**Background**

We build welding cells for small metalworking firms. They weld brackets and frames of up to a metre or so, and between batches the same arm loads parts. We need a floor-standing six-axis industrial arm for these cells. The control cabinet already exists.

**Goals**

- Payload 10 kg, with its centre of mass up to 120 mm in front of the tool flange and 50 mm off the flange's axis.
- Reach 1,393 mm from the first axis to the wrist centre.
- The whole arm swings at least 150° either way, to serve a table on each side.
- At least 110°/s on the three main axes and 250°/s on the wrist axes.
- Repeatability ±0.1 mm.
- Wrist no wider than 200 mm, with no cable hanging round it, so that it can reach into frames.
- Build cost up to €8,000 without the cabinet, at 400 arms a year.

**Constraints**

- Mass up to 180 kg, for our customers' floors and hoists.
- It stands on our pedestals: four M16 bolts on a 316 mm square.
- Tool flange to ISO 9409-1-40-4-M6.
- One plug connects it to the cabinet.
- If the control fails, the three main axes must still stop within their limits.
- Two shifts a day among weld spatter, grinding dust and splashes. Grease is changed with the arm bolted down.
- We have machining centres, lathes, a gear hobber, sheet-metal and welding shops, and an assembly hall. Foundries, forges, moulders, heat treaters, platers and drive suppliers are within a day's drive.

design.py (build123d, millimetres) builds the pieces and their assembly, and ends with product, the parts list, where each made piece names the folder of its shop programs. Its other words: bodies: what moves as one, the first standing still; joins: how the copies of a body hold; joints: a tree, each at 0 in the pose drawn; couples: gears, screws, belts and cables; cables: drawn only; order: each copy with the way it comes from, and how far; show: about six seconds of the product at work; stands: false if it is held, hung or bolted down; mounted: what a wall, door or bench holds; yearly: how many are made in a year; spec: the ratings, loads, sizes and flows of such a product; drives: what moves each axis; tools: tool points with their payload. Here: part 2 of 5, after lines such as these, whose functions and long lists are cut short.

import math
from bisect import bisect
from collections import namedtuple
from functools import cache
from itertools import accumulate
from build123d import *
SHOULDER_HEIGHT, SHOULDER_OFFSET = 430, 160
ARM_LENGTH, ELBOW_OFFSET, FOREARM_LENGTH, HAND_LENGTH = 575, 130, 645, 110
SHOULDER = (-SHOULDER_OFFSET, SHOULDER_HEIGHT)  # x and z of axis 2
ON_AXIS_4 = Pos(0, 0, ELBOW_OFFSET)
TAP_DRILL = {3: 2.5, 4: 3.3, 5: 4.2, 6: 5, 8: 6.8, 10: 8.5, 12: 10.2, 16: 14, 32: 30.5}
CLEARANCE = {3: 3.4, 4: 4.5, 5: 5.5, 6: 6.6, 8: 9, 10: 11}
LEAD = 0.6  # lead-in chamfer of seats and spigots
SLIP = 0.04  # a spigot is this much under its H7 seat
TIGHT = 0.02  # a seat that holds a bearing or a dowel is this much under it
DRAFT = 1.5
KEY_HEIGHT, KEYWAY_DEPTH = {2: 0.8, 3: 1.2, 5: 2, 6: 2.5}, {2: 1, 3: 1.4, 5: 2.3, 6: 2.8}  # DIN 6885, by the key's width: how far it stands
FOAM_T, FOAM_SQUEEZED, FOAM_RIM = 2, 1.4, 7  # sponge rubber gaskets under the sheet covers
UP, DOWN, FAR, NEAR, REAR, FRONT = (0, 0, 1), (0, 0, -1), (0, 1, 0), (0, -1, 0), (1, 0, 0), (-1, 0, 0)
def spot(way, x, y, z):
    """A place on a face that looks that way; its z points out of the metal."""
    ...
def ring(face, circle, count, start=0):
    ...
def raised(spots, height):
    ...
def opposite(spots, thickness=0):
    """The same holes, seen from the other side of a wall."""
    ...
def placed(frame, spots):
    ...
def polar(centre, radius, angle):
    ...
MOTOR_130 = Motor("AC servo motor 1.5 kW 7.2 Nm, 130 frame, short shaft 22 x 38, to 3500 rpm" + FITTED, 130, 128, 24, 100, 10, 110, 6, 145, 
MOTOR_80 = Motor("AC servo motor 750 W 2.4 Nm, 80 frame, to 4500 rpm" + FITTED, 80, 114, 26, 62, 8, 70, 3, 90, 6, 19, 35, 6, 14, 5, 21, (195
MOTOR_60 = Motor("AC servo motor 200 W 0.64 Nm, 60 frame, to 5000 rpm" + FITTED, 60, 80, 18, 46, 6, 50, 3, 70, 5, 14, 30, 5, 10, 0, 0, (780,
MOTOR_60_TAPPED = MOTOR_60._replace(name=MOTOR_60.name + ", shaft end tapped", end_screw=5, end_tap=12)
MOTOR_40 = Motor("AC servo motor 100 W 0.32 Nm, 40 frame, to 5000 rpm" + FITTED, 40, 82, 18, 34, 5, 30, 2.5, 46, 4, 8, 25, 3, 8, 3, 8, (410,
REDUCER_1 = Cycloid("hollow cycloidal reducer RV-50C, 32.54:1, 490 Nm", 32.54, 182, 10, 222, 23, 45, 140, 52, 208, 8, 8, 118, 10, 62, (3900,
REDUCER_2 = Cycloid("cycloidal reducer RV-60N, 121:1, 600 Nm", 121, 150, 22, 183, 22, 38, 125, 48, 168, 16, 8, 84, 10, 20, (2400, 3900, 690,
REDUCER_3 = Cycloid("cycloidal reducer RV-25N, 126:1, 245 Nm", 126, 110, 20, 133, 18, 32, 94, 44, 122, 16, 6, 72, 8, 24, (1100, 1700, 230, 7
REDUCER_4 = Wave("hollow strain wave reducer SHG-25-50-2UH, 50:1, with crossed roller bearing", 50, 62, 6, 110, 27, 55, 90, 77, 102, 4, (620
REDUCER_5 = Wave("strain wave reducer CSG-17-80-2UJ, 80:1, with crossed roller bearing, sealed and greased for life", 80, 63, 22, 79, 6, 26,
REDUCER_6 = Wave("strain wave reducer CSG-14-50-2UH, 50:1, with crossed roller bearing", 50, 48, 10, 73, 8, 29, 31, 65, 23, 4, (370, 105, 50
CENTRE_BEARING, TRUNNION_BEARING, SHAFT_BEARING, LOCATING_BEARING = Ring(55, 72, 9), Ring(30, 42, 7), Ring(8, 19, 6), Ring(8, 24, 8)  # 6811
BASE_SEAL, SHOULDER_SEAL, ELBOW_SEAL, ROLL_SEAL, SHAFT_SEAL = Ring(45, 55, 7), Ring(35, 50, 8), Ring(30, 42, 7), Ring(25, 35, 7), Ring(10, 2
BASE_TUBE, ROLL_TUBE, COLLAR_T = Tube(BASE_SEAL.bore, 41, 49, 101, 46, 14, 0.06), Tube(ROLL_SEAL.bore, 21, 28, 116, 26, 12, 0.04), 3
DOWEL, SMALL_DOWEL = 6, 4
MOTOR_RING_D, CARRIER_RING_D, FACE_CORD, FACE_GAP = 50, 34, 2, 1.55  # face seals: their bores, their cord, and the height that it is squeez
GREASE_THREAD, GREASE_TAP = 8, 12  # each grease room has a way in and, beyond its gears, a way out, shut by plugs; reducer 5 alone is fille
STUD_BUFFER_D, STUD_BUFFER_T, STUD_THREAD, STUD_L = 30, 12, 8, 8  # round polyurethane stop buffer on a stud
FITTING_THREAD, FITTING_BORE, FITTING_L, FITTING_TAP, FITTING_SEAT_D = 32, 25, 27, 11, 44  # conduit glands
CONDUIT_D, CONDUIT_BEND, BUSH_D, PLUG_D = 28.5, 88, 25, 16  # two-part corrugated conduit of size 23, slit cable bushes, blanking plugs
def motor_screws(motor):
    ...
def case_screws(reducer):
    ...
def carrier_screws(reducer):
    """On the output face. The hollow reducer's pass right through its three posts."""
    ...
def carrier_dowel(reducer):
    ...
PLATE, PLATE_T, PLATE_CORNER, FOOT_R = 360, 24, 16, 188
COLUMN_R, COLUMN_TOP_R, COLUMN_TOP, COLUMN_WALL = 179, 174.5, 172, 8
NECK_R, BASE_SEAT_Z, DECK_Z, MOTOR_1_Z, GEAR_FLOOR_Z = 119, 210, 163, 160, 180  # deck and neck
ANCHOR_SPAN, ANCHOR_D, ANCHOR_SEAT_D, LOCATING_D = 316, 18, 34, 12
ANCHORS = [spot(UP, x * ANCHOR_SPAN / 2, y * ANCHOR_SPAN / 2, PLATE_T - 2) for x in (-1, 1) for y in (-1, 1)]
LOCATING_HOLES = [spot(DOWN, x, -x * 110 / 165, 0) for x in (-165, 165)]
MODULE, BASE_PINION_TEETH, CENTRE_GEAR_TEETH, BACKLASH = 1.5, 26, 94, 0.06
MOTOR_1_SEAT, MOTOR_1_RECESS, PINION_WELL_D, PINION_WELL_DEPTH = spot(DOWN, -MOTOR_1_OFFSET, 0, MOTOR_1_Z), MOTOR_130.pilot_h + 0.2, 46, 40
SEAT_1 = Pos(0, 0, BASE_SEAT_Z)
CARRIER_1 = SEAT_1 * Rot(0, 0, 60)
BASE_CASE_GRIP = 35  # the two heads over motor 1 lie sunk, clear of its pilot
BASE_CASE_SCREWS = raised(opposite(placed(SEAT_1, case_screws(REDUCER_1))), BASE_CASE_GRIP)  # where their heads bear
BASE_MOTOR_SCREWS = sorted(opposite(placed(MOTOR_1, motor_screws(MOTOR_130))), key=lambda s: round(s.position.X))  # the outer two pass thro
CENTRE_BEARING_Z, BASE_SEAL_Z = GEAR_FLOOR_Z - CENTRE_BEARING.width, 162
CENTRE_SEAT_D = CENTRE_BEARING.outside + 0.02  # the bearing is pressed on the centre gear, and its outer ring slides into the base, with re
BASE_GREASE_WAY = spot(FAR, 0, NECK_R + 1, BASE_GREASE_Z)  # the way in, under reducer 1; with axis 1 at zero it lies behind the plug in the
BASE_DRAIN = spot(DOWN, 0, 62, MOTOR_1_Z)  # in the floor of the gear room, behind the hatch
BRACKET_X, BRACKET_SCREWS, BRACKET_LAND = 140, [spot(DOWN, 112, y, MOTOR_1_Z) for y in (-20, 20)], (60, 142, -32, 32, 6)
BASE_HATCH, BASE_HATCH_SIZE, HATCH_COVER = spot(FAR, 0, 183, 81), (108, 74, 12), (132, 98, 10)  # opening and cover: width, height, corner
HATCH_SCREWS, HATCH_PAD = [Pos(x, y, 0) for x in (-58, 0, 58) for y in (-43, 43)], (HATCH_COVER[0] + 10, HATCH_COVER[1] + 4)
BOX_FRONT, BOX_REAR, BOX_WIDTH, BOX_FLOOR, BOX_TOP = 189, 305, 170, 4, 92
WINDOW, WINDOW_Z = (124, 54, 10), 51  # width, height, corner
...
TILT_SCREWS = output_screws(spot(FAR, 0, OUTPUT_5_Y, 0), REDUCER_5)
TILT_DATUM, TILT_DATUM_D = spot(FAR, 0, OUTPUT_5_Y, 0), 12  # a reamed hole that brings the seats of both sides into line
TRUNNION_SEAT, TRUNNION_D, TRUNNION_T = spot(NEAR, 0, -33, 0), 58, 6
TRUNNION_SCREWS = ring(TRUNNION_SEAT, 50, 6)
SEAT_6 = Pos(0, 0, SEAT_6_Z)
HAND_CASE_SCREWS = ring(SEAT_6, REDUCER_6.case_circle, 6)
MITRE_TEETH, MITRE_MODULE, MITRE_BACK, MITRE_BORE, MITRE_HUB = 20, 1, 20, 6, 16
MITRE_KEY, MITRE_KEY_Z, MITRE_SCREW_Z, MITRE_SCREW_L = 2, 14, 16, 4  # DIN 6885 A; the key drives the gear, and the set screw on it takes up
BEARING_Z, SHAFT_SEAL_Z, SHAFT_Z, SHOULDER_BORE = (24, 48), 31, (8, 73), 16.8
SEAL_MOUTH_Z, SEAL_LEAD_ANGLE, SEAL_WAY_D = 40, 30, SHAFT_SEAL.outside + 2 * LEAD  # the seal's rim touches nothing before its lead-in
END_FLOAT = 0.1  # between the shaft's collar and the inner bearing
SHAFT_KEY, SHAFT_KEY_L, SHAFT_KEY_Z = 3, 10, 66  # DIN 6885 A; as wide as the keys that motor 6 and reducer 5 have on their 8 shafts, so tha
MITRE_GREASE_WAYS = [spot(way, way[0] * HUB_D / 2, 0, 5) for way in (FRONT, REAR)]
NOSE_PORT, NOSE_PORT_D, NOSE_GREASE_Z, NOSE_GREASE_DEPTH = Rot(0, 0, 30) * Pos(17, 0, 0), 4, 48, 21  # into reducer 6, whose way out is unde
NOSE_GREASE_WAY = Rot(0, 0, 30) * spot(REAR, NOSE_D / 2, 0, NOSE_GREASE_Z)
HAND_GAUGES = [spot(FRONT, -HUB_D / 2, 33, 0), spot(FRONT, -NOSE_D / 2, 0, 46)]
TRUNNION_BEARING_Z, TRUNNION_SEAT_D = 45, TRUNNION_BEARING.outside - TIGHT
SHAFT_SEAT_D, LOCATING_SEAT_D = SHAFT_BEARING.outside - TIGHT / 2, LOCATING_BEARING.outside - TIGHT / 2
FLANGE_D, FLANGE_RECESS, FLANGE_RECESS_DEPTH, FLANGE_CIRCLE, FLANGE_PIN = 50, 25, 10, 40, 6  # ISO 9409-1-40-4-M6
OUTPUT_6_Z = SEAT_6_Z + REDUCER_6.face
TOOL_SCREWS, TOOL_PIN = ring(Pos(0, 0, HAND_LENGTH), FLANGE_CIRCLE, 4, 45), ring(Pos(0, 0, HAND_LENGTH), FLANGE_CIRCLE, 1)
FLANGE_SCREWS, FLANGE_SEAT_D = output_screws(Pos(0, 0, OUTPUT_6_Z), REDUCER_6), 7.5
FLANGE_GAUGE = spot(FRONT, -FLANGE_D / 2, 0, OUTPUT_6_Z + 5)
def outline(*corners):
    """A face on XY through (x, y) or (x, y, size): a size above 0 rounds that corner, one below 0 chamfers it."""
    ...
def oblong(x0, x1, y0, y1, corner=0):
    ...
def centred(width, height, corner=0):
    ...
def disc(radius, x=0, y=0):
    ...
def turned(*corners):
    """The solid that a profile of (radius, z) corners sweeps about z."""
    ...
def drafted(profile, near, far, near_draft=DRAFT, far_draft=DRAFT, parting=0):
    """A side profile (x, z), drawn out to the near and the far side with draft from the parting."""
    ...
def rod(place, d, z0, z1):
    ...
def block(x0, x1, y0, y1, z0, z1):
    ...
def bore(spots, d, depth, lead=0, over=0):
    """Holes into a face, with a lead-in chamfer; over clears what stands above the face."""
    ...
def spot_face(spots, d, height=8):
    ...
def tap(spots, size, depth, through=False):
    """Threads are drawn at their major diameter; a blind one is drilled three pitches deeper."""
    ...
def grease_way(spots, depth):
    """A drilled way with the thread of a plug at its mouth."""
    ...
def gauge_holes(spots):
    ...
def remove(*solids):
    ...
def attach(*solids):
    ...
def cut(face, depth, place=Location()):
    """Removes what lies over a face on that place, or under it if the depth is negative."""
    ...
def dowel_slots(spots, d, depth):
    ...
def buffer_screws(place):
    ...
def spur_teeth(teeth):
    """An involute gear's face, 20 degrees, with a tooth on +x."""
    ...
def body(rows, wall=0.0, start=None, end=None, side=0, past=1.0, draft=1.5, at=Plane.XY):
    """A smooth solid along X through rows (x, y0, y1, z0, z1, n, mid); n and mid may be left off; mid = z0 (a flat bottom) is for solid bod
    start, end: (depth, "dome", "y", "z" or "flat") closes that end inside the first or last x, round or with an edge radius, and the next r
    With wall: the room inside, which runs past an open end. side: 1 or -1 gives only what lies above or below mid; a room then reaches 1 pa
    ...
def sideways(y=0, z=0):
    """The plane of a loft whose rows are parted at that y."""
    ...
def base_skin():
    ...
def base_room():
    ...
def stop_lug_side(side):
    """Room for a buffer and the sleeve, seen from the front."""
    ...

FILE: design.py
def make_base():
    with BuildPart() as base:
        add(base_skin())
        remove(base_room())
        remove(block(-250, 250, -250, 250, -10, 0), block(-250, 250, -250, 250, BASE_SEAT_Z, 220), block(BOX_FRONT, 220, -100, 100, -10, 110))
        # anchors from above; from below: motor 1, the reducer's screws
        bore(raised(ANCHORS, 2), ANCHOR_D, PLATE_T)
        spot_face(ANCHORS, ANCHOR_SEAT_D, 6)
        bore(LOCATING_HOLES, LOCATING_D, 14, LEAD)
        remove(rod(Location(), 2 * (COLUMN_TOP_R - COLUMN_WALL), MOTOR_1_Z - 3, MOTOR_1_Z) & block(-156, 150, -100, 100, 0, 200))
        bore([MOTOR_1_SEAT], MOTOR_130.pilot, MOTOR_1_RECESS, LEAD)
        bore([MOTOR_1_SEAT], MOTOR_RING_D + 2 * FACE_CORD, MOTOR_130.pilot_h + FACE_GAP)
        bore([MOTOR_1_SEAT], PINION_WELL_D, PINION_WELL_DEPTH)
        tap(BASE_MOTOR_SCREWS[:2], 8, COLUMN_TOP - MOTOR_1_Z, through=True)
        tap(BASE_MOTOR_SCREWS[2:], 8, 12)
        spot_face(BASE_CASE_SCREWS, 15, 16)
        bore(BASE_CASE_SCREWS, CLEARANCE[8], BASE_CASE_GRIP)
        tap(BRACKET_SCREWS, 5, 11)
        grease_way([BASE_GREASE_WAY], 34)
        grease_way([BASE_DRAIN], GEAR_FLOOR_Z - MOTOR_1_Z)
        # from above: the reducer's seat, then bearing and seal in line
        bore([SEAT_1], REDUCER_1.pilot, BASE_SEAT_Z - GEAR_FLOOR_Z, LEAD)
        floor = [Pos(0, 0, GEAR_FLOOR_Z)]
        bore(floor, CENTRE_SEAT_D, CENTRE_BEARING.width, LEAD)
        bore(floor, CENTRE_BEARING.outside - 5, CENTRE_BEARING.width + 1)
        bore(floor, BASE_SEAL.outside, GEAR_FLOOR_Z - BASE_SEAL_Z)
        bore(floor, BASE_SEAL.bore + 3, 25)
        # hatch, rear pad and stop lug
        cut(centred(HATCH_PAD[0] + 2, HATCH_PAD[1]), 10, BASE_HATCH)
        cut(centred(*BASE_HATCH_SIZE), -25, BASE_HATCH)
        tap(placed(BASE_HATCH, HATCH_SCREWS), 4, 8)
        cut(centred(WINDOW[1], WINDOW[0], WINDOW[2]), -42, spot(REAR, BOX_FRONT, 0, WINDOW_Z))
        tap(TRAY_SCREWS, 5, 10)
        for side in (-1, 1):
            cut(stop_lug_side(side), 40, STOP_LUG_ROOT)
        tap(BASE_BUFFERS[:1], STUD_THREAD, STOP_LUG_T, through=True)
        gauge_holes([BASE_GAUGE])
    return base.part


def drum_profile(inset, foot, top, shelf):
    """The drum from the side: a brow in front that lets the upper arm swing down, and a step behind."""
    return outline((-DRUM_R - 14 + 1.4 * inset, foot), (LUG_X + 10, foot), (LUG_X + 10, shelf), (SLOPE_FOOT_X - 5 - inset, shelf, 6),
                   (SLOPE_TOP_X - 6 - inset, top, 6), (BROW_X + 0.6 * inset, top, 24 - inset))


def brow_blend(side_view, foot, top):
    """The drum's wall, run on upward and rounded where the brow meets it."""
    brow = side_view.faces().filter_by(GeomType.PLANE).filter_by(lambda f: f.normal_at().X < -0.5).sort_by(Axis.Y)[0]
    r, z = DRUM_R + 3 * (DRUM_TOP_R - DRUM_R), foot + 3 * (top - foot)
    with BuildPart() as wall:
        add(turned((0, foot), (DRUM_R, foot), (r, z), (0, z)))
        split(bisect_by=Plane(brow), keep=Keep.BOTTOM)
        fillet(wall.edges().filter_by(GeomType.ELLIPSE), BROW_BLEND)
    return wall.part


def brow_relief(inset):
    """Room for the front of the upper arm at the end of its forward swing"""
    swung = Pos(*SHOULDER) * Rot(0, 0, SHOULDER_RANGE[1])
    return drafted(swung * oblong(RELIEF_X - inset, -60, 140, 290), 72 + inset, 0, parting=ARM_FAR)


def ear(inset, foot):
    """The shoulder ring on its buttress; the near face leans out toward the drum."""
    r = RING_R + 1 - inset
    with BuildSketch() as profile:
        with BuildLine():
            ThreePointArc(*(polar(SHOULDER, r, a) for a in (-35, 90, 180)))
            TangentArc(polar(SHOULDER, r, 180), (EAR_TOE_X + 1.2 * inset - 0.7 * (foot - DRUM_FOOT), foot), tangent=(0, -1))
            Polyline((EAR_TOE_X + 1.2 * inset - 0.7 * (foot - DRUM_FOOT), foot), (-30 - inset, foot), (-30 - inset, 294), polar(SHOULDER, r, -35))
        make_face()
        fillet(profile.vertices().sort_by_distance((*polar(SHOULDER, r, -35), 0))[0], 25 + inset)
    with BuildPart() as solid:
        add(drafted(profile.sketch, 135, RING_FAR - inset))
        split(bisect_by=Plane((0, EAR_FACE + inset, SHOULDER_HEIGHT), z_dir=(0, 1, -math.tan(math.radians(EAR_LEAN)))))
        near, far = (solid.faces().filter_by(GeomType.PLANE).filter_by(lambda f: side * f.normal_at().Y > 0.9)[0] for side in (-1, 1))
        rim = lambda face: [e for e in face.edges() if e.center().Z > foot + 10 and (e.center().X < -60 or e.center().Z > 300)]
        fillet(rim(near), 14 - inset)
        if not inset:
            fillet(rim(far), 5)
    return solid.part


@cache
def turret_skin():
    foot, top, shelf = DRUM_FOOT - 5.5, DRUM_TOP + 5.5, SHELF_Z + 5
    side_view = drafted(drum_profile(0, foot, top, shelf), 190, 190, 1.2, 1.2)
    with BuildPart() as skin:
        add(turned((0, foot - 1), (DRUM_R, foot - 1), (DRUM_TOP_R, top - 2, 9), (100, top + 2), (0, top + 2)))
        add(brow_blend(side_view, foot - 1, top - 2), mode=Mode.INTERSECT)
        add(block(150, LUG_X + 5, -LUG_WIDTH / 2, LUG_WIDTH / 2, foot - 1, top) & drafted(oblong(100, LUG_X, 100, 400), 60, 60))
        add(side_view, mode=Mode.INTERSECT)
        remove(brow_relief(0))
        add(ear(0, DRUM_FOOT - 5))
        add(ledge(top))
        add(drafted(Pos(*SHOULDER) * centred(PAD_SIZE + 4, PAD_SIZE + 4, 14), -MOTOR_2_Y + 2, 0))  # pad of motor 2
        add(drafted(oblong(*RATING_PAD), DRUM_R + 1, 0))  # pad of the rating plate
        add(drafted(oblong(-14, 10, 175, 198, 7), DRUM_R + 2, 0))  # pad of the index label
        add(on_slope(oblong(-SLOPE_END - 1, SLOPE_END + 1, -10, 4.5), REAR_WINDOW[1] / 2 + FOAM_RIM + 9))  # land of the rear cover
    return skin.part


def ledge(top):
    """The far side's shelf for the axis 2 buffer, a lifting eye and the conduit."""
    x, y, _ = EYES[0].position
    shelf = drafted(oblong(*LEDGE_X, 250, top + 0.3, 8), 0, LEDGE_Y + 2, 1.2, 1.2) & block(-100, 100, 10, 200, 200, 400)
    return shelf + drafted(oblong(x - 18, x + 18, DRUM_TOP - 38, DRUM_TOP + 2, 4), 0, 38, parting=y - 21)


def on_slope(profile, half):
    """A profile along and across the turret's slope, drawn out to both sides."""
    return drafted(Pos(SLOPE.position.X, SLOPE.position.Z) * Rot(0, 0, -SLOPE_ANGLE) * profile, half, half)


def turret_windows(top, rear):
    """The openings under the two covers, from that far inside them."""
    (x0, x1, half), (length, width, corner) = TOP_WINDOW, REAR_WINDOW
    return drafted(oblong(x0, x1, DRUM_TOP - top, DRUM_TOP + 35, 5), half, half), on_slope(oblong(-length / 2, length / 2, -rear, 35, corner), width / 2)


@cache
def turret_rooms():
    """The cable rooms and the hollow under the drum, and the grease room of axis 2."""
    with BuildPart() as upper:
        add(rod(Location(), 2 * (DRUM_TOP_R - TURRET_WALL), CHAMBER_FLOOR, CHAMBER_ROOF))
        add(drafted(outline((-78, CHAMBER_FLOOR - 1), (98, CHAMBER_FLOOR - 1), (60, CHAMBER_ROOF + 3), (-46, CHAMBER_ROOF + 3)), 170, 170, 0.5, 0.5), mode=Mode.INTERSECT)
        add(block(LEDGE_X[0] + 12, 10, 0, LEDGE_Y - 10, CHAMBER_FLOOR, CHAMBER_ROOF))
        attach(*(window & turret_skin() for window in turret_windows(20, 14)))
        with BuildPart() as buttress:
            add(ear(TURRET_WALL, 215))
            remove(drafted(outline((-200, 165), (0, 165), (0, CHAMBER_FLOOR), (-92, CHAMBER_FLOOR)), 140, 70))
            remove(SEAT_2 * turned((0, -130), (88, -130), (88, -96), (67, -96, 6), (67, -33, 6), (RING_R + 3, -33), (RING_R + 3, 40), (0, 40)))
        remove(turned((0, 250), (HUB_FOOT_R, 250), (HUB_FOOT_R, CHAMBER_FLOOR), (HUB_R, HUB_TOP, 30), (0, HUB_TOP)))
        remove(rod(OUTLET_WAY, OUTLET_WAY_D + 12, -OUTLET_WAY_L, 0), rod(TURRET_PLUG, PLUG_D + 8, -45, 0))
        remove(*(rod(eye, 30, -40, 0) for eye in EYES), *(rod(s, 14, -17, 0) for s in buffer_screws(TURRET_BUFFER)))
    with BuildPart() as room:
        add(rod(Location(), 2 * (DRUM_TOP_R - TURRET_WALL + 3), 160, CEILING_Z))
        add(drafted(drum_profile(TURRET_WALL + 1, 168, DRUM_TOP, 290), 170, 170, 1.2, 1.2) + block(-150, 170, -170, 170, 160, 180), mode=Mode.INTERSECT)
        remove(brow_relief(TURRET_WALL), rod(BROW_BUFFER, 24, -17, 0))
        attach(upper.part, rod(Location(), HUB_BORE - 5, 250, 285))
    grease = SEAT_2 * turned((0, -106), (58, -106, 6), (58, -25), (72, -25), (72, 2), (RECESS_2_D / 2 - 2, 2), (RECESS_2_D / 2 - 2, RING_FAR - SEAT_2_Y), (0, RING_FAR - SEAT_2_Y))
    return room.part, grease


def motor_seat(place, motor, seal):
    """A motor's pilot, with the seat of a lip seal under it and four threads round it."""
    face = opposite([place])
    bore(face, motor.pilot, motor.pilot_h + 0.5, LEAD)
    bore(raised(face, -motor.pilot_h - 0.5), seal.outside, seal.width + 1, LEAD)
    bore(face, seal.bore + 4, 22)
    tap(opposite(placed(place, motor_screws(motor))), motor.screw, 2 * motor.screw + 2)


def reducer_seat(place, reducer, recess):
    spot_face([place], recess, 40)
    bore([place], reducer.pilot, reducer.pilot_l + 1, LEAD)
    tap(placed(place, case_screws(reducer)), reducer.case_screw, 2 * reducer.case_screw + 2)


def make_turret():
    with BuildPart() as turret:
        add(turret_skin())
        remove(*turret_rooms())
        # from below: the carrier of reducer 1 and the stop
        remove(block(-300, 300, -200, 200, 150, DRUM_FOOT))
        for seat, d in CASE_RELIEFS:
            spot_face([seat], d)
        bore([spot(DOWN, 0, 0, CEILING_Z)], REDUCER_1.carrier, BASE_SEAT_Z + REDUCER_1.face - CEILING_Z, LEAD)
        bore([TUBE_SEAT], LINER_FLANGE + 1, COLLAR_T + 0.1)
        bore([TUBE_SEAT], HUB_BORE, HUB_TOP - TUBE_SEAT.position.Z)
        tap(opposite(placed(CARRIER_1, carrier_screws(REDUCER_1))), 10, HUB_TOP - BASE_SEAT_Z - REDUCER_1.face, through=True)
        dowel_slots(opposite(placed(CARRIER_1, carrier_dowel(REDUCER_1))), DOWEL, 7)
        bore([OUTLET_POCKET], OUTLET_POCKET_D, OUTLET_POCKET_DEPTH)
        bore([OUTLET_WAY], OUTLET_WAY_D, OUTLET_WAY_L)
        bore([TURRET_STOP], STOP_D, STOP_SOCKET, LEAD)
        tap(raised([TURRET_STOP], -STOP_SOCKET), 8, 16)
        # from above: lands for the covers, eyes and buffer
        remove(block(TOP_FRONT_X, 100, -200, 200, DRUM_TOP, 330), block(SLOPE_FOOT_X - 2, 230, -200, 200, SHELF_Z, 300), SLOPE * block(-40, SLOPE_END, -160, 160, 0, 20))
        tap(TOP_COVER_SCREWS + REAR_COVER_SCREWS, 4, DRUM_TOP - CHAMBER_ROOF + 1.5, through=True)
        tap(EYES, 12, 24)
        tap(buffer_screws(TURRET_BUFFER) + [HARNESS_CLIP, MOTOR_2_CLIP, TURRET_SOCKET * SOCKET_LUG], 5, 10)
        spot_face([TURRET_PLUG, SKIRT_PLUG], PLUG_D + 6)
        bore([SKIRT_PLUG], PLUG_D, 10)
        bore([TURRET_PLUG], PLUG_D, DRUM_TOP - OUTLET_SEAT.position.Z)
        grease_way([OUTLET_SEAT], OUTLET_DEPTH)
        # axis 2
        cut(centred(PAD_SIZE + 8, PAD_SIZE + 8), -4, MOTOR_2)
        motor_seat(MOTOR_2, MOTOR_130, SHOULDER_SEAL)
        reducer_seat(SEAT_2, REDUCER_2, RECESS_2_D)
        grease_way([SHOULDER_GREASE_WAY], 60)
        spot_face([TURRET_BUSH], BUSH_D + 6)
        bore([TURRET_BUSH], BUSH_D, 14)
        spot_face([TURRET_FITTING], FITTING_SEAT_D)
        tap([TURRET_FITTING], FITTING_THREAD, FITTING_TAP + 3)
        tap([BROW_BUFFER], STUD_THREAD, STUD_L + 2)
        gauge_holes(TURRET_GAUGES)
    return turret.part


def arm_profile():
    """Two end circles, joined by a full arc in front and a hollow one behind."""
    root, head = Vector(0, 0), Vector(0, ARM_LENGTH)
    ends, middles = [], []
    for bow, hollow in ((FRONT_BOW, -1), (BACK_BOW, 1)):
        a, b = bow + hollow * ROOT_R, bow + hollow * HEAD_R
        along = (a * a - b * b + ARM_LENGTH ** 2) / (2 * ARM_LENGTH)
        centre = Vector(math.sqrt(a * a - along * along), along)
        ends.append([centre + (end - centre).normalized() * bow for end in (root, head)])
        middles.append(centre + (head / 2 - centre).normalized() * bow)
    (front_root, front_head), (back_root, back_head) = ends
    return Face(Wire([Edge.make_three_point_arc(*p) for p in ((front_root, (0, -ROOT_R), back_root), (back_root, middles[1], back_head),
                                                              (back_head, (0, ARM_LENGTH + HEAD_R), front_head), (front_head, middles[0], front_root))]))


def arm_slab(profile, near, far, near_edge, far_edge):
    with BuildPart() as slab:
        add(drafted(profile, ARM_PARTING - near, far - ARM_PARTING, 2, 2, ARM_PARTING))
        fillet(slab.edges().group_by(Axis.Y)[0], near_edge)
        fillet(slab.edges().group_by(Axis.Y)[-1], far_edge)
    return slab.part


@cache
def arm_skin():
    with BuildPart() as skin:
        add(arm_slab(arm_profile(), ARM_NEAR, ARM_FAR, 11, 16))
        attach(*(boss * turned((0, -20), (ARM_BOSS_D / 2 + 0.7, -20), (ARM_BOSS_D / 2, 2), (0, 2)) for boss in ARM_BOSSES))
        for clamp in CLAMPS:
            extrude(clamp * Pos(0, 0, -6) * centred(CLAMP_FOOT[0] + 4, CLAMP_FOOT[1] + 4, 5), 8, taper=3)
    return skin.part

@cache
def arm_room():
    """Four chambers, open to each other through the ribs. The two at the ends have a thicker wall toward their reducers."""
    half, ribs = (ARM_FAR - ARM_NEAR) / 2 - ARM_WALL, ARM_STATIONS[1:-1]
    with BuildPart() as room:
        for low, high in zip(ARM_STATIONS, ARM_STATIONS[1:]):
            (z0, front0, back0, r0), (z1, front1, back1, r1) = low, high
            z0, z1 = z0 + RIB_T / 2 * (low in ribs), z1 - RIB_T / 2 * (high in ribs)
            wall = ARM_WALL if low in ribs and high in ribs else ARM_HUB_WALL
            add(arm_slab(outline((front0, z0, r0), (back0, z0, r0), (back1, z1, r1), (front1, z1, r1)), ARM_NEAR + wall, ARM_FAR - ARM_WALL, 5, 8))
        for z, front, back, corner in ribs:
            way = oblong(front + corner + 2, back - corner - 2, RIB_HEIGHT - half, half - RIB_HEIGHT, 6)
            add(Pos(0, ARM_PARTING, z - RIB_T) * Solid.extrude(way, (0, 0, 2 * RIB_T)))
        remove(*(rod(drain, reducer.carrier + 14, -20, 2) for drain, reducer in zip(ARM_DRAINS, ARM_HUBS.values())))
        remove(ARM_BUFFER * block(-NOTCH[0] / 2 - 7, NOTCH[0] / 2 + 7, -30, 22, -16, 20))
        attach(*(rod(boss, ARM_MOUTH_D, -20, 2) for boss in ARM_BOSSES))
    return room.part


def make_upper_arm():
    with BuildPart() as arm:
        add(arm_skin())
        remove(arm_room())
        for (z, reducer), boss, drain in zip(ARM_HUBS.items(), ARM_BOSSES, ARM_DRAINS):
            bore([spot(NEAR, 0, ARM_NEAR, z)], reducer.carrier, ARM_PILOT_DEPTH, LEAD)
            bore([spot(NEAR, 0, ARM_NEAR, z)], CARRIER_RING_D + 2 * FACE_CORD, ARM_PILOT_DEPTH + FACE_GAP)
            dowel_slots(opposite(placed(ARM_SEATS[z], carrier_dowel(reducer))), DOWEL, 7)
            spot_face([boss], ARM_BOSS_D + 4, 3)
            spot_face([drain], LOAD_RINGS[reducer].outside + 1, 3)
            bore(raised(placed(ARM_SEATS[z], carrier_screws(reducer)), ARM_FLOOR), CLEARANCE[reducer.screw], ARM_FLOOR)
            tap(placed(boss, ARM_COVER_SCREWS), 4, ARM_BOSS_Y - ARM_FAR + ARM_WALL + 1, through=True)
        tap(ARM_DRAINS, GREASE_THREAD, ARM_FLOOR, through=True)
        for clamp in CLAMPS:
            cut(centred(CLAMP_FOOT[0] + 8, CLAMP_FOOT[1] + 8), 3, clamp)
            tap(placed(clamp, CLAMP_SCREWS), 5, ARM_BOSS_Y - ARM_FAR + ARM_WALL, through=True)
        gauge_holes(ARM_GAUGES)
        bore(ARM_PLUGS, PLUG_D, ARM_WALL + 1)  # the casting is clamped through these
        y = ARM_BUFFER.position.Y
        cut(oblong(-NOTCH[0] / 2, NOTCH[0] / 2, y - NOTCH[1], 40, 5), 30, ARM_BUFFER)
        tap(buffer_screws(ARM_BUFFER), 5, 10)
    return arm.part


def gear_room(grow=0):
    """Round the axis 4 gears, seen along the axis."""
    return (disc(GEAR_ROOM_R + grow) + disc(MODULE * (ROLL_PINION_TEETH + 2) / 2 + 3 + grow, 0, MOTOR_4_OFFSET)).faces()[0]


def duct_boss(x0, x1):
    return drafted(oblong(x0, x1, *DUCT_BOSS[:2], 6), 0, DUCT_BOSS[2] - 5, parting=5)


def elbow_lug(stock):
    """From the side. Its underside and its rear face are machined."""
    foot, top = ELBOW_LUG_Z
    return oblong(BARREL_FRONT, 0, foot - stock, top + 3, 3) & ELBOW_LUG_FACE * oblong(-120, stock, -80, 80)


def duct_section():
    return oblong(-DUCT_D / 2, DUCT_D / 2, DUCT_D / 2 - DUCT_WIDTH, DUCT_D / 2, DUCT_D / 2)


@cache
def elbow_skin():
    with BuildSketch() as knuckle:
        with BuildLine():
            ledge_angle = math.degrees(math.asin(KNUCKLE_LEDGE / KNUCKLE_R))
            ThreePointArc(*(polar((0, 0), KNUCKLE_R, a) for a in (188, 300, ledge_angle)))
            Polyline(polar((0, 0), KNUCKLE_R, ledge_angle), (14, KNUCKLE_LEDGE), (14, 104), (-96, 104), polar((0, 0), KNUCKLE_R, 188))
        make_face()
    with BuildPart() as cheek:
        add(drafted(knuckle.sketch, -MOTOR_3_Y - 4, KNUCKLE_FAR - 2, 16))
        fillet([e for e in cheek.edges().group_by(Axis.Y)[0] if e.center().Z < KNUCKLE_LEDGE - 20], KNUCKLE_BLEND)
    with BuildPart() as skin:
        add(body(BARREL_ROWS, at=sideways(z=ELBOW_OFFSET)))
        add(ON_AXIS_4 * duct_boss(DUCT_BOSS_FRONT, 32))
        add(drafted(oblong(BARREL_FRONT - 4, BARREL_REAR + 4.5, 0, 260), 110, 80), mode=Mode.INTERSECT)
        add(cheek.part)
        add(drafted(centred(*MOTOR_3_PAD), -MOTOR_3_Y + 2, 0))
        add(drafted(oblong(*ELBOW_PAD_X, ELBOW_OFFSET + 40, ELBOW_OFFSET + PAD_Z + 3.5), -PAD_Y[0] - 12, PAD_Y[1]))
        add(drafted(elbow_lug(5.5), 0, ELBOW_LUG_Y[1]))
    return skin.part


def gear_hollow():
    """Between the bulkhead and the rear flange the wall is cored out, except round the knuckle, the duct and the grease way."""
    with BuildPart() as hollow:
        add(body(BARREL_ROWS, BARREL_WALL + 2, at=sideways(z=ELBOW_OFFSET)))
        add(block(SEAT_4.position.X + BULKHEAD_T + 2, BARREL_REAR - 18, -110, 110, KNUCKLE_LEDGE + 4, ELBOW_OFFSET + 70), mode=Mode.INTERSECT)
        remove(ON_AXIS_4 * block(-40, 20, DUCT.position.Y - DUCT_D / 2 - DUCT_WALL, 90, DUCT_BOSS[0], 90), rod(NIPPLE, 18, -60, 0))
    return hollow.part


@cache
def elbow_rooms():
    """The way through the barrel, and the grease room of axis 3."""
    seat = SEAT_4.position.X
    with BuildPart() as barrel:
        add(body(BARREL_ROWS, BARREL_WALL, at=sideways(z=ELBOW_OFFSET)))
        add(block(BARREL_FRONT + 16, seat - 2, -110, 110, 0, ELBOW_OFFSET + 68), mode=Mode.INTERSECT)
        remove(rod(SEAT_3, 2 * KNUCKLE_R - 6, -100, 60), ON_AXIS_4 * block(DUCT_BOSS_FRONT - 1, seat, 42, 90, DUCT_BOSS[0], 90),
               ON_AXIS_4 * block(BARREL_REAR - DUCT_DEPTH - DUCT_WALL, seat, DUCT.position.Y - DUCT_D / 2 - DUCT_WALL, 90, DUCT_BOSS[0], 90))
        add(gear_hollow())
        attach(rod(ON_AXIS_4 * SEAT_4, MOUTH_D - 4, 22, -BARREL_FRONT + seat + 5), rod(ON_AXIS_4 * SEAT_4, REDUCER_4.pilot - 5, -20, 30))
        add(rod(ON_AXIS_4 * SEAT_4, 96, 2, 30))
        add(spot(REAR, seat + BULKHEAD_T + 2, 0, ELBOW_OFFSET) * Solid.extrude(disc(GEAR_ROOM_R), (0, 0, 40)))
        add(spot(REAR, -10, 0, ELBOW_OFFSET) * Solid.extrude(gear_room(), (0, 0, 34)))
    r, top = RECESS_3_D / 2 - 2, KNUCKLE_FAR - SEAT_3.position.Y + 6
    grease = SEAT_3 * turned((0, -60), (58, -60, 8), (62, -28, 4), (53, -23), (53, 2), (r, 2), (r, top), (0, top))
    return barrel.part, grease


def make_elbow_housing():
    with BuildPart() as housing:
        add(elbow_skin())
        remove(*elbow_rooms())
        # axis 4, front and rear
        seat = ON_AXIS_4 * SEAT_4
        remove(block(-120, BARREL_FRONT, -110, 110, 0, 260), block(BARREL_REAR, 40, -120, 110, KNUCKLE_LEDGE + 0.5, 260))
        bore([spot(FRONT, BARREL_FRONT, 0, ELBOW_OFFSET)], MOUTH_D, MOUTH_DEPTH, LEAD)
        spot_face([seat], 92, 3)
        bore([seat], REDUCER_4.pilot, BULKHEAD_T + 2, LEAD)
        spot_face(opposite([seat], BULKHEAD_T), 88, 3)
        bore(raised(placed(ON_AXIS_4, ROLL_CASE_SCREWS), BULKHEAD_T), CLEARANCE[4], BULKHEAD_T)
        tap(placed(ON_AXIS_4, HOOD_SCREWS), 5, 12)
        bore([ON_AXIS_4 * HOOD_DOWELS[0]], SMALL_DOWEL, 7)
        dowel_slots([ON_AXIS_4 * HOOD_SLOT], SMALL_DOWEL, 6)
        cut(duct_section(), -DUCT_DEPTH, ON_AXIS_4 * DUCT)
        spot_face([ON_AXIS_4 * ELBOW_FITTING], FITTING_SEAT_D)
        tap([ON_AXIS_4 * ELBOW_FITTING], FITTING_THREAD, FITTING_TAP, through=True)
        bore([ON_AXIS_4 * ELBOW_FITTING], TAP_DRILL[FITTING_THREAD], 18)
        # axis 3
        cut(centred(MOTOR_3_PAD[0] + 8, MOTOR_3_PAD[1] + 8), -4, MOTOR_3)
        motor_seat(MOTOR_3, MOTOR_80, ELBOW_SEAL)
        reducer_seat(SEAT_3, REDUCER_3, RECESS_3_D)
        cut((elbow_lug(7) - elbow_lug(0)).faces()[0], ELBOW_LUG_Y[0] - ELBOW_LUG_Y[1], spot(NEAR, 0, ELBOW_LUG_Y[0], 0))
        tap([ELBOW_BUFFER], STUD_THREAD, STUD_L + 2)
        grease_way(ELBOW_GREASE_WAYS, 24)
        gauge_holes(ELBOW_GAUGES)
        # top
        remove(block(ELBOW_PAD_X[0] - 2, ELBOW_PAD_X[1] + 2, -40, 60, ELBOW_OFFSET + PAD_Z, 260))
        tap(ELBOW_PAD_HOLES, 6, 12)
        tap([TRANSPORT_EYE], 10, 18)
        spot_face([NIPPLE], 14)
        grease_way([NIPPLE], 44)
    return housing.part


def hood_profile(inset):
    return outline((BARREL_REAR - 4.5, HOOD_FOOT + inset), (86 - 0.6 * inset, HOOD_FOOT + inset, 14 - inset), (HOOD_REAR + 3.5 - 1.8 * inset, 0.4 * inset),
                   (HOOD_REAR + 3.5 - 1.8 * inset, 100), (BARREL_REAR - 4.5, 100))


@cache
def hood_skin():
    niche = outline((HOOD_PLATE_X + 2, -80), (140, -80), (140, NICHE_TOP), (HOOD_PLATE_X + 2, NICHE_TOP, 16))
    with BuildPart() as skin:
        add(body(HOOD_ROWS, at=sideways()))
        add(duct_boss(4, HOOD_PAD_X[0] - 2))
        add(drafted(hood_profile(0), 110, 80), mode=Mode.INTERSECT)
        remove(drafted(Pos(0, 2) * niche, 0, 77, DRAFT, DRAFT, NICHE_Y - 77))
        add(drafted(oblong(*HOOD_PAD_X, 64, PAD_Z + 3.5), -PAD_Y[0], PAD_Y[1]))
    return skin.part


@cache
def hood_room():
    with BuildPart() as room:
        add(body(HOOD_ROWS, HOOD_WALL, at=sideways()))
        add(drafted(hood_profile(HOOD_WALL), 110, 80), mode=Mode.INTERSECT)
        add(block(HOOD_PLATE_X + 2, 130, NICHE_Y + HOOD_WALL, 53, -80, 69), mode=Mode.INTERSECT)
        remove(*(s * block(-6, 6, -5, 5, -13, 0) for s in placed(LID_FACE, LID_SCREWS) if s.position.Y < 0))
        add(LID_FACE * Pos(0, 0, -14) * Solid.extrude(centred(HATCH[1], HATCH[0], HATCH[2]), (0, 0, 18)))
    return room.part


def make_elbow_cover():
    with BuildPart() as cover:
        add(hood_skin())
        remove(hood_room())
        # the face that closes the gear room
        remove(block(0, BARREL_REAR, -120, 90, -90, 110))
        bore([spot(FRONT, BARREL_REAR, 0, 0)], ROLL_SEAL.outside, ROLL_SEAL.width, LEAD)
        bore([spot(FRONT, BARREL_REAR, 0, 0)], ROLL_SEAL.bore + 3, 14)
        bore([spot(FRONT, BARREL_REAR, -MOTOR_4_OFFSET, 0)], MOTOR_60.pilot, 14)
        bore([HOOD_DUCT], HOOD_DUCT_D, 14, LEAD)
        bore(opposite(HOOD_SCREWS), CLEARANCE[5], 14)
        bore(opposite(HOOD_DOWELS), SMALL_DOWEL - TIGHT, 6)
        tap(opposite(placed(MOTOR_4, motor_screws(MOTOR_60))), 5, HOOD_PLATE_X - BARREL_REAR, through=True)
        # from behind: the motor's land, the screws' seats, the hatch
        y, z, corner = MOTOR_4_LAND
        cut(outline((-80, -y), (z, -y, corner), (z, 120), (-80, 120)), 14, spot(REAR, HOOD_PLATE_X, 0, 0))
        spot_face(raised(HOOD_SCREWS[3:], HOOD_PLATE_X - BARREL_REAR), 10, 3)
        remove(block(HOOD_REAR, 130, -120, 90, -90, 110))
        tap(placed(LID_FACE, LID_SCREWS), 4, 8)
        tap(PANEL_SCREWS, 4, 8)
        # sides and top
        bore([HOOD_BUSH], BUSH_D, HOOD_WALL + 1)
        remove(block(HOOD_PAD_X[0] - 2, HOOD_PAD_X[1] + 2, -40, 60, PAD_Z, 110))
        tap(HOOD_PAD_HOLES, 6, 12)
    return cover.part


def bottle(curve, *corners):
    """A solid about z whose outside is a smooth curve, closed through the corners."""
    path = [curve[-1], *corners, curve[0]]
    edges = [Edge.make_spline([Vector(p) for p in curve]), *(Edge.make_line(a, b) for a, b in zip(path, path[1:]))]
    return Solid.revolve(Plane.XZ * Face(Wire(edges)), 360, Axis.Z)


@cache
def forearm_skin():
    (r0, z0), (r1, z1) = FOREARM_SKIN[0], FOREARM_SKIN[-1]
    return bottle(FOREARM_SKIN, (r1, z1 + 4.5), (0, z1 + 7), (0, -6), (SPIGOT_D / 2 + 2, -2), (SPIGOT_D / 2 + 2, z0 - 3), (r0, z0 - 2))


@cache
def forearm_room():
    curve = [(r - FOREARM_WALL - extra, z) for (r, z), extra in zip(FOREARM_SKIN[1:6], (0, 0.3, 0.9, 0.6, 0))]
    mouth = REDUCER_4.boss / 2 - 3
    return bottle([(65.5, 30), *curve], (NECK_BORE / 2, 200), (NECK_BORE / 2, NECK_Z + 8), (0, NECK_Z + 8), (0, -7), (mouth, -7), (mouth, 16), (mouth + 10, 24))


def make_forearm():
    with BuildPart() as forearm:
        add(forearm_skin())
        remove(forearm_room())
        spigot, pilot, shoulder, end = SPIGOT_D / 2, (NECK_PILOT - SLIP) / 2, FOREARM_SKIN[0][1], NECK_Z + NECK_SPIGOT
        add(turned((0, 0), (spigot, 0, -LEAD), (spigot, shoulder), (80, shoulder), (80, NECK_Z - NECK_RELIEF), (pilot, NECK_Z - NECK_RELIEF), (pilot, end, -LEAD), (0, end)), mode=Mode.INTERSECT)
        bore([spot(DOWN, 0, 0, 0)], REDUCER_4.boss, 5, LEAD)
        tap(FOREARM_SCREWS, 4, 10)
        tap(placed(Pos(0, 0, NECK_Z), NECK_SCREWS), 5, 13)
        bore(placed(Pos(0, 0, NECK_Z), NECK_DOWEL), SMALL_DOWEL - TIGHT, 7)
        gauge_holes([FOREARM_GAUGE])
    return forearm.part


def belt_room_corners(end, corner, inset=0):
    """The pocket in either side of the wrist body, as (x, z), round the bosses of the cover's screws."""
    r = POCKET_R - inset
    edge = []
    for x in sorted({s.position.X for s in COVER_SCREWS}):
        edge += [(x - 9 - inset, r, 5), (x - 6 - inset, r - 8.5, 3), (x + 6 + inset, r - 8.5, 3), (x + 9 + inset, r, 5)]
    edge[-2:] = [(end - inset, r - 8.5, corner)]
    return [(-r, -r, r), *[(x, -z, c) for x, z, c in edge], *edge[::-1], (-r, r, r)]


def belt_room(end, corner, inset=0):
    return outline(*belt_room_corners(end, corner, inset))


@cache
def wrist_skin():
    with BuildPart() as skin:
        add(body(WRIST_ROWS, start=(WRIST_R, "z"), at=sideways()))
        add(drafted(oblong(*WRIST_LUG), WRIST_SIDE + 4, 0))
        add(drafted(oblong(-70, WRIST_END + 3, -70, 70), WRIST_SIDE + 2, WRIST_SIDE + 2), mode=Mode.INTERSECT)
    return skin.part


@cache
def wrist_room():
    """The fork's gap, the motor room behind it and its windows."""
    with BuildPart() as room:
        add(body([(FORK_DEPTH, *WRIST_ROWS[1][1:]), *WRIST_ROWS[2:]], WRIST_WALL, at=sideways()))
        add(block(FORK_DEPTH + FORK_WALL, WRIST_END - 13.5, -FORK_GAP / 2, FORK_GAP / 2, -60, 60), mode=Mode.INTERSECT)
        attach(rod(WRIST_NECK, WRIST_BORE - 4, -4, 20), rod(spot(REAR, FORK_DEPTH, 0, 0), ACCESS_D, -1, FORK_WALL + 1))
        add(Pos(0, 0, -60) * Solid.extrude(outline((-70, -FORK_GAP / 2), (FORK_DEPTH, -FORK_GAP / 2, 5), (FORK_DEPTH, FORK_GAP / 2, 5), (-70, FORK_GAP / 2)), (0, 0, 120)))
        add(rod(CHEEK, REDUCER_5.pilot - 5, -2 * POCKET_Y - 3, 3))
        for side, end, windows in zip(SIDES, POCKET_ENDS, WRIST_WINDOWS):
            add(side * CHEEK * Pos(0, 0, 2) * Solid.extrude(belt_room(*end, 1.5), (0, 0, WRIST_SIDE - POCKET_Y)))
            attach(*(side * CHEEK * Pos(0, 0, 3) * Solid.extrude(oblong(x0, x1, -half, half, corner), (0, 0, -12)) for x0, x1, half, corner in windows))
    return room.part


def make_wrist_body():
    with BuildPart() as wrist:
        add(wrist_skin())
        remove(wrist_room())
        wall = POCKET_Y - FORK_GAP / 2
        for side, end, motor_holes in zip(SIDES, POCKET_ENDS, WRIST_MOTOR_HOLES):
            remove(side * block(-70, 350, WRIST_SIDE, 80, -60, 60))
            cut(belt_room(*end), 12, side * CHEEK)
            bore([side * CHEEK], REDUCER_5.pilot, wall + 1, LEAD)
            tap(placed(side, CHEEK_SCREWS) + motor_holes, 4, wall + 0.5, through=True)
            tap(placed(side, COVER_SCREWS), 4, 11.5)
        # the flange to the forearm, faced behind for its screws
        remove(block(WRIST_END, 360, -60, 60, -60, 60))
        bore(opposite([WRIST_NECK]), NECK_PILOT, NECK_SPIGOT, LEAD)
        bore(opposite([WRIST_NECK]), WRIST_BORE, 16)
        spot_face(raised([WRIST_NECK], NECK_SPIGOT + WRIST_FLANGE_T), BACK_FACE_D, 4)
        bore(opposite(placed(WRIST_NECK, NECK_SCREWS)), CLEARANCE[5], WRIST_FLANGE_T)
        dowel_slots(opposite(placed(WRIST_NECK, NECK_DOWEL)), SMALL_DOWEL, 6)
        gauge_holes([WRIST_GAUGE])
    return wrist.part


def wrist_cover_loft(wall=0):
    return body(COVER_ROWS, wall, start=(COVER_ROWS[0][2], "z"), end=(42, "z"), side=-1, at=sideways(COVER_PARTING))


def wrist_cover_room():
    with BuildPart() as room:
        add(wrist_cover_loft(COVER_WALL))
        r = COVER_BOSS_D / 2 + 1
        for x, _, z in (s.position for s in COVER_SCREWS):  # the bosses run into the wall
            remove(drafted(oblong(x - r, x + r, *sorted((z - math.copysign(r, z), 1.5 * z)), r - 0.1), 29.5, 0, 2, parting=WRIST_SIDE + 26))
    return room.part


def make_wrist_cover():
    with BuildPart() as cover:
        add(wrist_cover_loft())
        remove(wrist_cover_room())
        remove(block(-70, 350, 40, COVER_RIM, -60, 60))
        spot_face(raised(COVER_SCREWS, COVER_SEAT), 8, 20)
        bore(raised(COVER_SCREWS, COVER_SEAT), CLEARANCE[4], COVER_SEAT)
    return cover.part


# ================================================================ milled and turned pieces; a turned profile is (outside, bore), each by rising z
def lathe_part(outside, inside):
    return turned(*outside, *inside[::-1])


def plain_bore(d, z0, z1, lead=0.3):
    return [(d / 2, z0, -lead), (d / 2, z1, -lead)]


def hub_profile():
    return outline((-HUB_D / 2, -HUB_D / 2, HUB_D / 2), (HUB_D / 2, -HUB_D / 2, HUB_D / 2), (HUB_D / 2, HUB_END), (-HUB_D / 2, HUB_END))


def shaft_bore(foot, mouth):
    """The seats of a bevel shaft's inner bearing, seal and locating bearing."""
    cone = LEAD / math.tan(math.radians(SEAL_LEAD_ANGLE))
    return [(SHOULDER_BORE / 2, foot), (SHOULDER_BORE / 2, BEARING_Z[0]), (SHAFT_SEAT_D / 2, BEARING_Z[0]), (SHAFT_SEAT_D / 2, SHAFT_SEAL_Z, -0.3),
            (SHAFT_SEAL.outside / 2, SHAFT_SEAL_Z), (SHAFT_SEAL.outside / 2, SEAL_MOUTH_Z - cone), (SEAL_WAY_D / 2, SEAL_MOUTH_Z),
            (SEAL_WAY_D / 2, BEARING_Z[1]), (LOCATING_SEAT_D / 2, BEARING_Z[1]), (LOCATING_SEAT_D / 2, mouth, -LEAD)]


def make_tilt_housing():
    far, near = spot(FAR, 0, HUB_WIDTH / 2, 0), spot(NEAR, 0, -HUB_WIDTH / 2, 0)
    with BuildPart() as housing:
        extrude(Plane.XZ * hub_profile(), HUB_WIDTH / 2, both=True)
        add(turned((0, HUB_END), (NOSE_D / 2, HUB_END), (NOSE_D / 2, SEAT_6_Z, -LEAD), (0, SEAT_6_Z)))
        # axis 6: the reducer's pilot and the bearings of its shaft
        bore([SEAT_6], REDUCER_6.pilot, SEAT_6_Z - NOSE_FLOOR_Z, LEAD)
        remove(turned((0, 0), *shaft_bore(0, NOSE_FLOOR_Z), (REDUCER_6.pilot / 2, NOSE_FLOOR_Z), (0, SEAT_6_Z)))
        tap(HAND_CASE_SCREWS, 4, 10)
        # far side: the output of reducer 5
        bore([far], REDUCER_5_ROOM_D, HUB_WIDTH / 2 - OUTPUT_5_Y - 2, LEAD)
        bore([spot(FAR, 0, OUTPUT_5_Y + 2, 0)], REDUCER_5.boss, 2)
        bore(TILT_SCREWS, CLEARANCE[REDUCER_5.screw], TILT_WALL)
        bore([TILT_DATUM], TILT_DATUM_D, TILT_WALL)
        # near side: the trunnion and the room of the mitre gears
        bore([near], TRUNNION_D + 1, TRUNNION_T, LEAD)
        bore([TRUNNION_SEAT], MITRE_ROOM_D, OUTPUT_5_Y - TILT_WALL - TRUNNION_SEAT.position.Y, LEAD)
        tap(TRUNNION_SCREWS, 3, 7)
        # grease and zero marks
        grease_way(MITRE_GREASE_WAYS, HUB_D / 2 - MITRE_ROOM_D / 2 + 3)
        grease_way([NOSE_GREASE_WAY], NOSE_GREASE_DEPTH)
        remove(NOSE_GREASE_WAY * Pos(0, 0, -NOSE_GREASE_DEPTH) * turned((0, 0), (TAP_DRILL[GREASE_THREAD] / 2, 0), (0, -2)))  # the drill's point
        bore([NOSE_PORT * Pos(0, 0, NOSE_FLOOR_Z)], NOSE_PORT_D, NOSE_FLOOR_Z - NOSE_GREASE_Z)
        gauge_holes(HAND_GAUGES)
    return housing.part


TRUNNION_Z, CIRCLIP_Z = (21, 59.5), BEARING_Z[1] + LOCATING_BEARING.width
CIRCLIP_GROOVE, CIRCLIP_T, CIRCLIP_BACK, CIRCLIP_LUG, CIRCLIP_HOLE = (25.2, 1.3), 1.2, 2.6, 4.4, 2  # DIN 472, 24 x 1.2; its lugs leave 16.4 for the pulley's hub
FLANGE_Z, TRUNNION_SHOULDER = -TRUNNION_SEAT.position.Y, TRUNNION_BEARING_Z - 0.5  # reducer 5 locates the hand, so this end floats

TRUNNION = ([(13, TRUNNION_Z[0], -LEAD), (13, FLANGE_Z - 4), ((MITRE_ROOM_D - SLIP) / 2, FLANGE_Z - 4, -LEAD), ((MITRE_ROOM_D - SLIP) / 2, FLANGE_Z),
             (TRUNNION_D / 2, FLANGE_Z, -0.3), (TRUNNION_D / 2, FLANGE_Z + TRUNNION_T, -0.3), (16.5, FLANGE_Z + TRUNNION_T), (16.5, TRUNNION_SHOULDER),
             (TRUNNION_BEARING.bore / 2, TRUNNION_SHOULDER), (TRUNNION_BEARING.bore / 2, TRUNNION_Z[1], -LEAD)],
            shaft_bore(*TRUNNION_Z))
TRUNNION_HOLES = ring(Pos(0, 0, FLANGE_Z + TRUNNION_T), 2 * TRUNNION_SCREWS[0].position.X, len(TRUNNION_SCREWS))


def make_trunnion():
    with BuildPart() as trunnion:
        add(lathe_part(*TRUNNION))
        remove(rod(Pos(0, 0, CIRCLIP_Z), CIRCLIP_GROOVE[0], 0, CIRCLIP_GROOVE[1]))
        bore(TRUNNION_HOLES, CLEARANCE[3], TRUNNION_T)
    return trunnion.part


SUPPORT_Z, SUPPORT_SHOULDER = (43, POCKET_Y + REDUCER_5.flange_t), TRUNNION_BEARING_Z + TRUNNION_BEARING.width
SUPPORT_RING = ([((REDUCER_5.pilot - SLIP) / 2, SUPPORT_Z[0], -LEAD), ((REDUCER_5.pilot - SLIP) / 2, POCKET_Y), (REDUCER_5.flange / 2, POCKET_Y, -0.3), (REDUCER_5.flange / 2, SUPPORT_Z[1], -0.3)],
                [(TRUNNION_SEAT_D / 2, SUPPORT_Z[0], -LEAD), (TRUNNION_SEAT_D / 2, SUPPORT_SHOULDER), (19.5, SUPPORT_SHOULDER), (19.5, SUPPORT_Z[1])])
SUPPORT_HOLES = ring(Pos(0, 0, SUPPORT_Z[1]), REDUCER_5.case_circle, len(CHEEK_SCREWS))


def make_support_ring():
    with BuildPart() as support:
        add(lathe_part(*SUPPORT_RING))
        bore(SUPPORT_HOLES, CLEARANCE[4], REDUCER_5.flange_t)
    return support.part


FLANGE_WEB = HAND_LENGTH - FLANGE_RECESS_DEPTH - OUTPUT_6_Z
TOOL_FLANGE = ([((FLANGE_D - SLIP / 2) / 2, OUTPUT_6_Z - 2, -0.3), ((FLANGE_D - SLIP / 2) / 2, HAND_LENGTH, -LEAD)],
               [(REDUCER_6.boss / 2, OUTPUT_6_Z - 2, -0.3), (REDUCER_6.boss / 2, OUTPUT_6_Z), (4.5, OUTPUT_6_Z), (4.5, OUTPUT_6_Z + FLANGE_WEB),
                (FLANGE_RECESS / 2, OUTPUT_6_Z + FLANGE_WEB), (FLANGE_RECESS / 2, HAND_LENGTH, -LEAD)])


def make_tool_flange():
    with BuildPart() as flange:
        add(lathe_part(*TOOL_FLANGE))
        spot_face(raised(FLANGE_SCREWS, FLANGE_WEB), FLANGE_SEAT_D, FLANGE_RECESS_DEPTH)
        bore(raised(FLANGE_SCREWS, FLANGE_WEB), CLEARANCE[REDUCER_6.screw], FLANGE_WEB)
        tap(TOOL_SCREWS, 6, 10)
        bore(TOOL_PIN, FLANGE_PIN, 7)
        gauge_holes([FLANGE_GAUGE])
    return flange.part


# The spur gears are hobbed and case hardened. A maker with a gear grinder grinds their flanks too; here they stay as hardened
Pinion = namedtuple("Pinion", "motor teeth hub teeth_z screw_z")  # z from the motor's flange
BASE_PINION, ROLL_PINION = Pinion(MOTOR_130, BASE_PINION_TEETH, 35, (22, 38), 14), Pinion(MOTOR_60, ROLL_PINION_TEETH, 30, (19, 35), 11)


def tip_radius(teeth):
    return MODULE * (teeth + 2) / 2


def pinion_blank(pinion):
    foot, (z0, z1), tip = pinion.motor.pilot_h + 1, pinion.teeth_z, tip_radius(pinion.teeth)
    return [(pinion.hub / 2, foot, -LEAD), (pinion.hub / 2, z0), (tip, z0, -0.3), (tip, z1, -LEAD)], plain_bore(pinion.motor.shaft, foot, z1)


def hobbed(teeth, z0, z1):
    cut(disc(tip_radius(teeth) + 1) - spur_teeth(teeth), z1 - z0, Pos(0, 0, z0))


def keyway_section(d, width):
    return oblong(0, d / 2 + KEYWAY_DEPTH[width], -width / 2, width / 2)


def keyway(motor, z0, z1):
    """For the key of that motor's shaft, or of one like it."""
    cut(keyway_section(motor.shaft, motor.key), z1 - z0, Pos(0, 0, z0))


def make_pinion(pinion):
    with BuildPart() as part:
        add(lathe_part(*pinion_blank(pinion)))
        hobbed(pinion.teeth, *pinion.teeth_z)
        keyway(pinion.motor, 0, pinion.teeth_z[1])
        tap([spot(FAR, 0, pinion.hub / 2, pinion.screw_z)], 5, pinion.hub / 2 - 4, through=True)
    return part.part


def make_base_pinion():
    return make_pinion(BASE_PINION)


def make_roll_pinion():
    return make_pinion(ROLL_PINION)


GEAR_WIDTH, CENTRE_GEAR_Z, SLEEVE_D, SLEEVE_Z, SLEEVE_CIRCLE = 14, 183, 90, 193, 80  # heights as in the base; the screws pass outside the bearing
CENTRE_GEAR = ([(CENTRE_BEARING.bore / 2, CENTRE_BEARING_Z, -LEAD), (CENTRE_BEARING.bore / 2, GEAR_FLOOR_Z), (30, GEAR_FLOOR_Z), (30, CENTRE_GEAR_Z),
                (tip_radius(CENTRE_GEAR_TEETH), CENTRE_GEAR_Z, -0.3), (tip_radius(CENTRE_GEAR_TEETH), CENTRE_GEAR_Z + GEAR_WIDTH, -0.3)],
               [(24, CENTRE_BEARING_Z), (24, SLEEVE_Z), (SLEEVE_D / 2, SLEEVE_Z), (SLEEVE_D / 2, CENTRE_GEAR_Z + GEAR_WIDTH, -0.3)])
CENTRE_GEAR_SCREWS, CENTRE_GEAR_WEB = ring(spot(DOWN, 0, 0, CENTRE_GEAR_Z), SLEEVE_CIRCLE, 6), 5.5
LIGHTENING_HOLES, LIGHTENING_D = ring(spot(DOWN, 0, 0, CENTRE_GEAR_Z), 110, 6, 30), 14


def make_centre_gear():
    with BuildPart() as gear:
        add(lathe_part(*CENTRE_GEAR))
        bore(CENTRE_GEAR_SCREWS, 7.5, SLEEVE_Z - CENTRE_GEAR_Z - CENTRE_GEAR_WEB)
        bore(CENTRE_GEAR_SCREWS, CLEARANCE[4], GEAR_WIDTH)
        bore(LIGHTENING_HOLES, LIGHTENING_D, GEAR_WIDTH)
        hobbed(CENTRE_GEAR_TEETH, CENTRE_GEAR_Z, CENTRE_GEAR_Z + GEAR_WIDTH)
    return gear.part


HOLLOW_BORE, HOLLOW_FLANGE, HOLLOW_END, ROLL_GEAR_WEB = 29, 46, -26, 6  # the input shaft of reducer 4
ROLL_GEAR = ([(tip_radius(ROLL_GEAR_TEETH), 0, -0.3), (tip_radius(ROLL_GEAR_TEETH), GEAR_WIDTH, -0.3)],
             [(HOLLOW_BORE / 2, 0), (HOLLOW_BORE / 2, GEAR_WIDTH - 2), (HOLLOW_FLANGE / 2, GEAR_WIDTH - 2), (HOLLOW_FLANGE / 2, GEAR_WIDTH, -0.3)])
ROLL_GEAR_SCREWS = ring(spot(DOWN, 0, 0, 0), 39, 6)


def make_roll_gear():
    with BuildPart() as gear:
        add(lathe_part(*ROLL_GEAR))
        bore(ROLL_GEAR_SCREWS, 6, GEAR_WIDTH - 2 - ROLL_GEAR_WEB)
        bore(ROLL_GEAR_SCREWS, CLEARANCE[3], GEAR_WIDTH)
        hobbed(ROLL_GEAR_TEETH, 0, GEAR_WIDTH)
    return gear.part


COLLAR_Z = (BEARING_Z[0] + SHAFT_BEARING.width + END_FLOAT, BEARING_Z[1])  # the seal runs on the collar, whose end is tapered for its lip
JOURNAL_END, STUB_D = BEARING_Z[1] + LOCATING_BEARING.width, LOCATING_BEARING.bore - SLIP / 2  # a sliding fit for the pulley or the wave generator, and for the inner bearing
MITRE_STUB_D, SHAFT_THREAD = MITRE_BORE - SLIP / 2, Pos(0, 0, SHAFT_Z[1])
KEYSEATS = {width: spot(REAR, d / 2 + KEY_HEIGHT[width] - width, 0, z) for width, d, z in ((SHAFT_KEY, STUB_D, SHAFT_KEY_Z), (MITRE_KEY, MITRE_STUB_D, MITRE_KEY_Z))}
BEVEL_SHAFT = [(MITRE_STUB_D / 2, SHAFT_Z[0], -0.3), (MITRE_STUB_D / 2, MITRE_BACK), (STUB_D / 2, MITRE_BACK, -0.3), (STUB_D / 2, COLLAR_Z[0]),
               (SHAFT_SEAL.bore / 2 - LEAD, COLLAR_Z[0]), (SHAFT_SEAL.bore / 2, COLLAR_Z[0] + 1.5), (SHAFT_SEAL.bore / 2, COLLAR_Z[1], -0.3),
               (LOCATING_BEARING.bore / 2, COLLAR_Z[1]), (LOCATING_BEARING.bore / 2, JOURNAL_END), (STUB_D / 2, JOURNAL_END), (STUB_D / 2, SHAFT_Z[1], -0.3)]


def key_outline(width):
    return centred(SHAFT_KEY_L, width, width / 2)


def make_bevel_shaft():
    with BuildPart() as shaft:
        add(lathe_part(BEVEL_SHAFT, [(0, z) for z in SHAFT_Z]))
        for width, seat in KEYSEATS.items():
            cut(key_outline(width), width, seat)
        tap([SHAFT_THREAD], 3, 7)
    return shaft.part


# A pulley is keyed, and an end screw draws its hub against a shoulder. z = 0 on the rim's outer face; its bore is that motor's; the washer lies at seat_z
Pulley = namedtuple("Pulley", "motor hub_d hub_z seat_z")
TILT_PULLEY = Pulley(MOTOR_60_TAPPED, 22, MOTOR_5.position.Y + MOTOR_60.pilot_h + 1 - PULLEY_Y, MOTOR_5.position.Y + MOTOR_60.shaft_l + 0.5 - PULLEY_Y)
TWIST_PULLEY = Pulley(MOTOR_40, 14, POCKET_Y + MOTOR_40.pilot_h + 1 - PULLEY_Y, PULLEY_WIDTH)
DRIVEN_PULLEY = Pulley(MOTOR_40, 14, PULLEY_Y + PULLEY_WIDTH - JOURNAL_END, 0)


def pulley_blank(pulley):
    wheel = [(PULLEY_RIM_D / 2, 0, -0.3), (PULLEY_RIM_D / 2, PULLEY_RIM_T), (PULLEY_D / 2, PULLEY_RIM_T), (PULLEY_D / 2, PULLEY_WIDTH, -0.3)]
    hub, d, seat_r = pulley.hub_d / 2, pulley.motor.shaft, END_WASHERS[pulley.motor.end_screw].outside / 2 + 0.5
    if pulley.hub_z > 0:
        return [*wheel, (hub, PULLEY_WIDTH), (hub, pulley.hub_z, -0.8)], plain_bore(d, 0, pulley.hub_z)  # its end bears on an inner ring alone
    counterbore = [(seat_r, pulley.seat_z), (seat_r, PULLEY_WIDTH, -0.3)] if pulley.seat_z < PULLEY_WIDTH else []
    return [(hub, pulley.hub_z, -0.3), (hub, 0), *wheel], plain_bore(d, pulley.hub_z, pulley.seat_z) + counterbore


def pulley_teeth():
    """The toothed face, with a groove on +x."""
    apex = (PULLEY_D / 2 - GROOVE_DEPTH + GROOVE_R - GROOVE_R / math.sin(math.radians(GROOVE_FLANK)), 0)
    groove = outline((*apex, GROOVE_R), *(polar(apex, PULLEY_D / 2 + 1 - apex[0], a) for a in (-GROOVE_FLANK, GROOVE_FLANK)))
    with BuildSketch() as teeth:
        Circle(PULLEY_D / 2)
        with PolarLocations(0, PULLEY_TEETH):
            add(groove, mode=Mode.SUBTRACT)
        fillet([v for v in teeth.vertices() if math.hypot(v.X, v.Y) > PULLEY_D / 2 - 0.01], GROOVE_TIP_R)
    return teeth.face()
